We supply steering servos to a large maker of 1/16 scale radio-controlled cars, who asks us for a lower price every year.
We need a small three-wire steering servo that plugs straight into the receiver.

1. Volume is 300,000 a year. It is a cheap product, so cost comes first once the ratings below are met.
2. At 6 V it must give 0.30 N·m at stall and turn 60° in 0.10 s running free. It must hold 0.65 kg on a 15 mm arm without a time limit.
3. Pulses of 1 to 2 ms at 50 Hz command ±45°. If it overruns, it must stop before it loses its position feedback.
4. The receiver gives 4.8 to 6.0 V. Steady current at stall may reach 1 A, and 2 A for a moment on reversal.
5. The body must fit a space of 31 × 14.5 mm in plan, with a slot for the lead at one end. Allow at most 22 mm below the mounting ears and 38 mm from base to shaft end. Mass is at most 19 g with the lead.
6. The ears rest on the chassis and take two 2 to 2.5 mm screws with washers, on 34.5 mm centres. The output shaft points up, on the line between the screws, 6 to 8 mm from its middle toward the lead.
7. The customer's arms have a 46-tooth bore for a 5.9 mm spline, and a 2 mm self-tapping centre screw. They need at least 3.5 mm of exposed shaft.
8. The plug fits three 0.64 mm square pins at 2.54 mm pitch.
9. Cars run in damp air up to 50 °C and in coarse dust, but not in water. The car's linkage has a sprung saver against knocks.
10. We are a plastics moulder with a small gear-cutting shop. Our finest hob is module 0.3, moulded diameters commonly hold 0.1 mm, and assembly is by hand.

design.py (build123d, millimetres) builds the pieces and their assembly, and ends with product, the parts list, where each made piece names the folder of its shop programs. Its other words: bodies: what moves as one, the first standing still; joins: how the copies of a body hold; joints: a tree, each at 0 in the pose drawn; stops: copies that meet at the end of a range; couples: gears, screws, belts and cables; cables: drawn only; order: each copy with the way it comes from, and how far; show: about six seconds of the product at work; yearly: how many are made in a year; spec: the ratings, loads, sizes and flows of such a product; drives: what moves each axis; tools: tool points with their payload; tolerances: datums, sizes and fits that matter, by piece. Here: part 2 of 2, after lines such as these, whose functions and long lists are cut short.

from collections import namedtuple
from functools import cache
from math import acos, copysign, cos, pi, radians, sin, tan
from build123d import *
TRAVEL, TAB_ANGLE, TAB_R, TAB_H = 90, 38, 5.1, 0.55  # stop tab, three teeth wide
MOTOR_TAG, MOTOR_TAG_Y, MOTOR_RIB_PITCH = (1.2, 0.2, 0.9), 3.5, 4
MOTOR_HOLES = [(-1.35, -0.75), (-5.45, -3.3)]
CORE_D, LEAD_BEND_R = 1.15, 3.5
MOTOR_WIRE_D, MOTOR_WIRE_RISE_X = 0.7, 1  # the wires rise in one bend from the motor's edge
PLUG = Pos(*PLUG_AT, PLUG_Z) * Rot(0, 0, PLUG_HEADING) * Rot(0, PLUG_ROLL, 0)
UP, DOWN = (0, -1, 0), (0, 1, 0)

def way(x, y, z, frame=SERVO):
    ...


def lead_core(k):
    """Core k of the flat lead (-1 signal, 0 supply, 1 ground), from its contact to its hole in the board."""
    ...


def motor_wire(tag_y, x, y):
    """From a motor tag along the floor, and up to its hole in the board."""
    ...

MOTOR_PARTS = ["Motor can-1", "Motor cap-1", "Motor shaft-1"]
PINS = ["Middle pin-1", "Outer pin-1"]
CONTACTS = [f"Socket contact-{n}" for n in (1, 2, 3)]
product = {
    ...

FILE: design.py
    # Rail VBAT: 4.8 to 6 V from the receiver, 0.90 A at stall and twice that for a moment when it reverses, by the red and brown cores (26 AWG) to J1; it feeds the bridge Q1 to Q4, whose four gates the controller drives apart, with dead time; D2 and D3 keep this rail off its pins.
    # Rail VDD: VBAT less the drop of D1, 3 mA, for controller U1 and the potentiometer; C2 holds it up while the motor starts.
    # Command: pulses of 1 to 2 ms by the yellow core to J1, and through R1 to U1.
    # Motor: driven by the bridge, through the red and black wires (28 AWG) from J2 to its tags.
    # Potentiometer: its legs are soldered into the board as RV1; the wiper goes to U1's converter.
    # There is no brake, fan or stop button: pulling the plug cuts the drive.
    "cables": [
        *[{"d": CORE_D, "finish": f"{colour} plastic", "through": lead_core(k)} for k, colour in ((-1, "#f8b820"), (0, "#f03a3a"), (1, "#4a302e"))],
        *[{"d": MOTOR_WIRE_D, "finish": f"{colour} plastic", "through": motor_wire(side * MOTOR_TAG_Y, *hole)} for side, hole, colour in zip((1, -1), MOTOR_HOLES, ("red", "black"))],
    ],
    # Lead and motor wires are soldered when the board goes in, with grommet and plug already on the lead, and the gears are greased
    # The case stands on its bottom cover before the gears go in, so the post backs the potentiometer while the output gear is pressed on
    "order": [
        {"put": ["Middle case-1"]},
        {"put": PINS, "from": UP, "travel": 15},
        {"group": "motor", "steps": [{"put": MOTOR_PARTS}, {"put": ["Motor pinion-1"], "from": UP, "travel": 5}]},
        {"put": ["@motor"], "from": DOWN, "travel": 20},
        {"put": ["Potentiometer-1", "Potentiometer shaft-1"], "from": DOWN, "travel": 25},
        {"put": ["Control board-1"], "from": DOWN, "travel": 10},
        {"put": ["Lead grommet-1"], "from": DOWN, "travel": 10},
        {"put": ["Bottom cover-1"], "from": DOWN, "travel": 15},
        {"put": ["Gear one-1"], "from": UP, "travel": 15},
        {"put": ["Gear two-1"], "from": UP, "travel": 15},
        {"put": ["Gear three-1"], "from": UP, "travel": 15},
        {"put": ["Output gear-1"], "from": UP, "travel": 15},
        {"put": ["Top cover-1"], "from": UP, "travel": 20},
        {"put": [f"Case screw-{n}" for n in (1, 2, 3, 4)], "from": DOWN, "travel": 25},
        {"group": "plug", "steps": [{"put": ["Plug housing-1"]}, {"put": CONTACTS, "from": way(0, 1, 0, PLUG), "travel": 15}]},
        {"put": ["@plug"], "from": (0, 0, 1), "travel": 15},
    ],
    "show": [
        {"move": {"output": 45}, "seconds": 0.8},
        {"move": {"output": -45}, "seconds": 1.2},
        {"move": {"output": 0}, "seconds": 0.8},
        {"move": {"output": 85}, "seconds": 1},
        {"move": {"output": -85}, "seconds": 1.6},
        {"move": {"output": 0}, "seconds": 1},
    ],
    "spec": {
        "grams": 17,
        "volts": 6,
        "loads": [{"joint": "output", "newton_metres": 0.3}],
        "work": [{"drive": "rotor", "by": "motor", "out": "output", "travel": 2 * TRAVEL, "newtons": 294, "rated": 2.6}],
    },
}
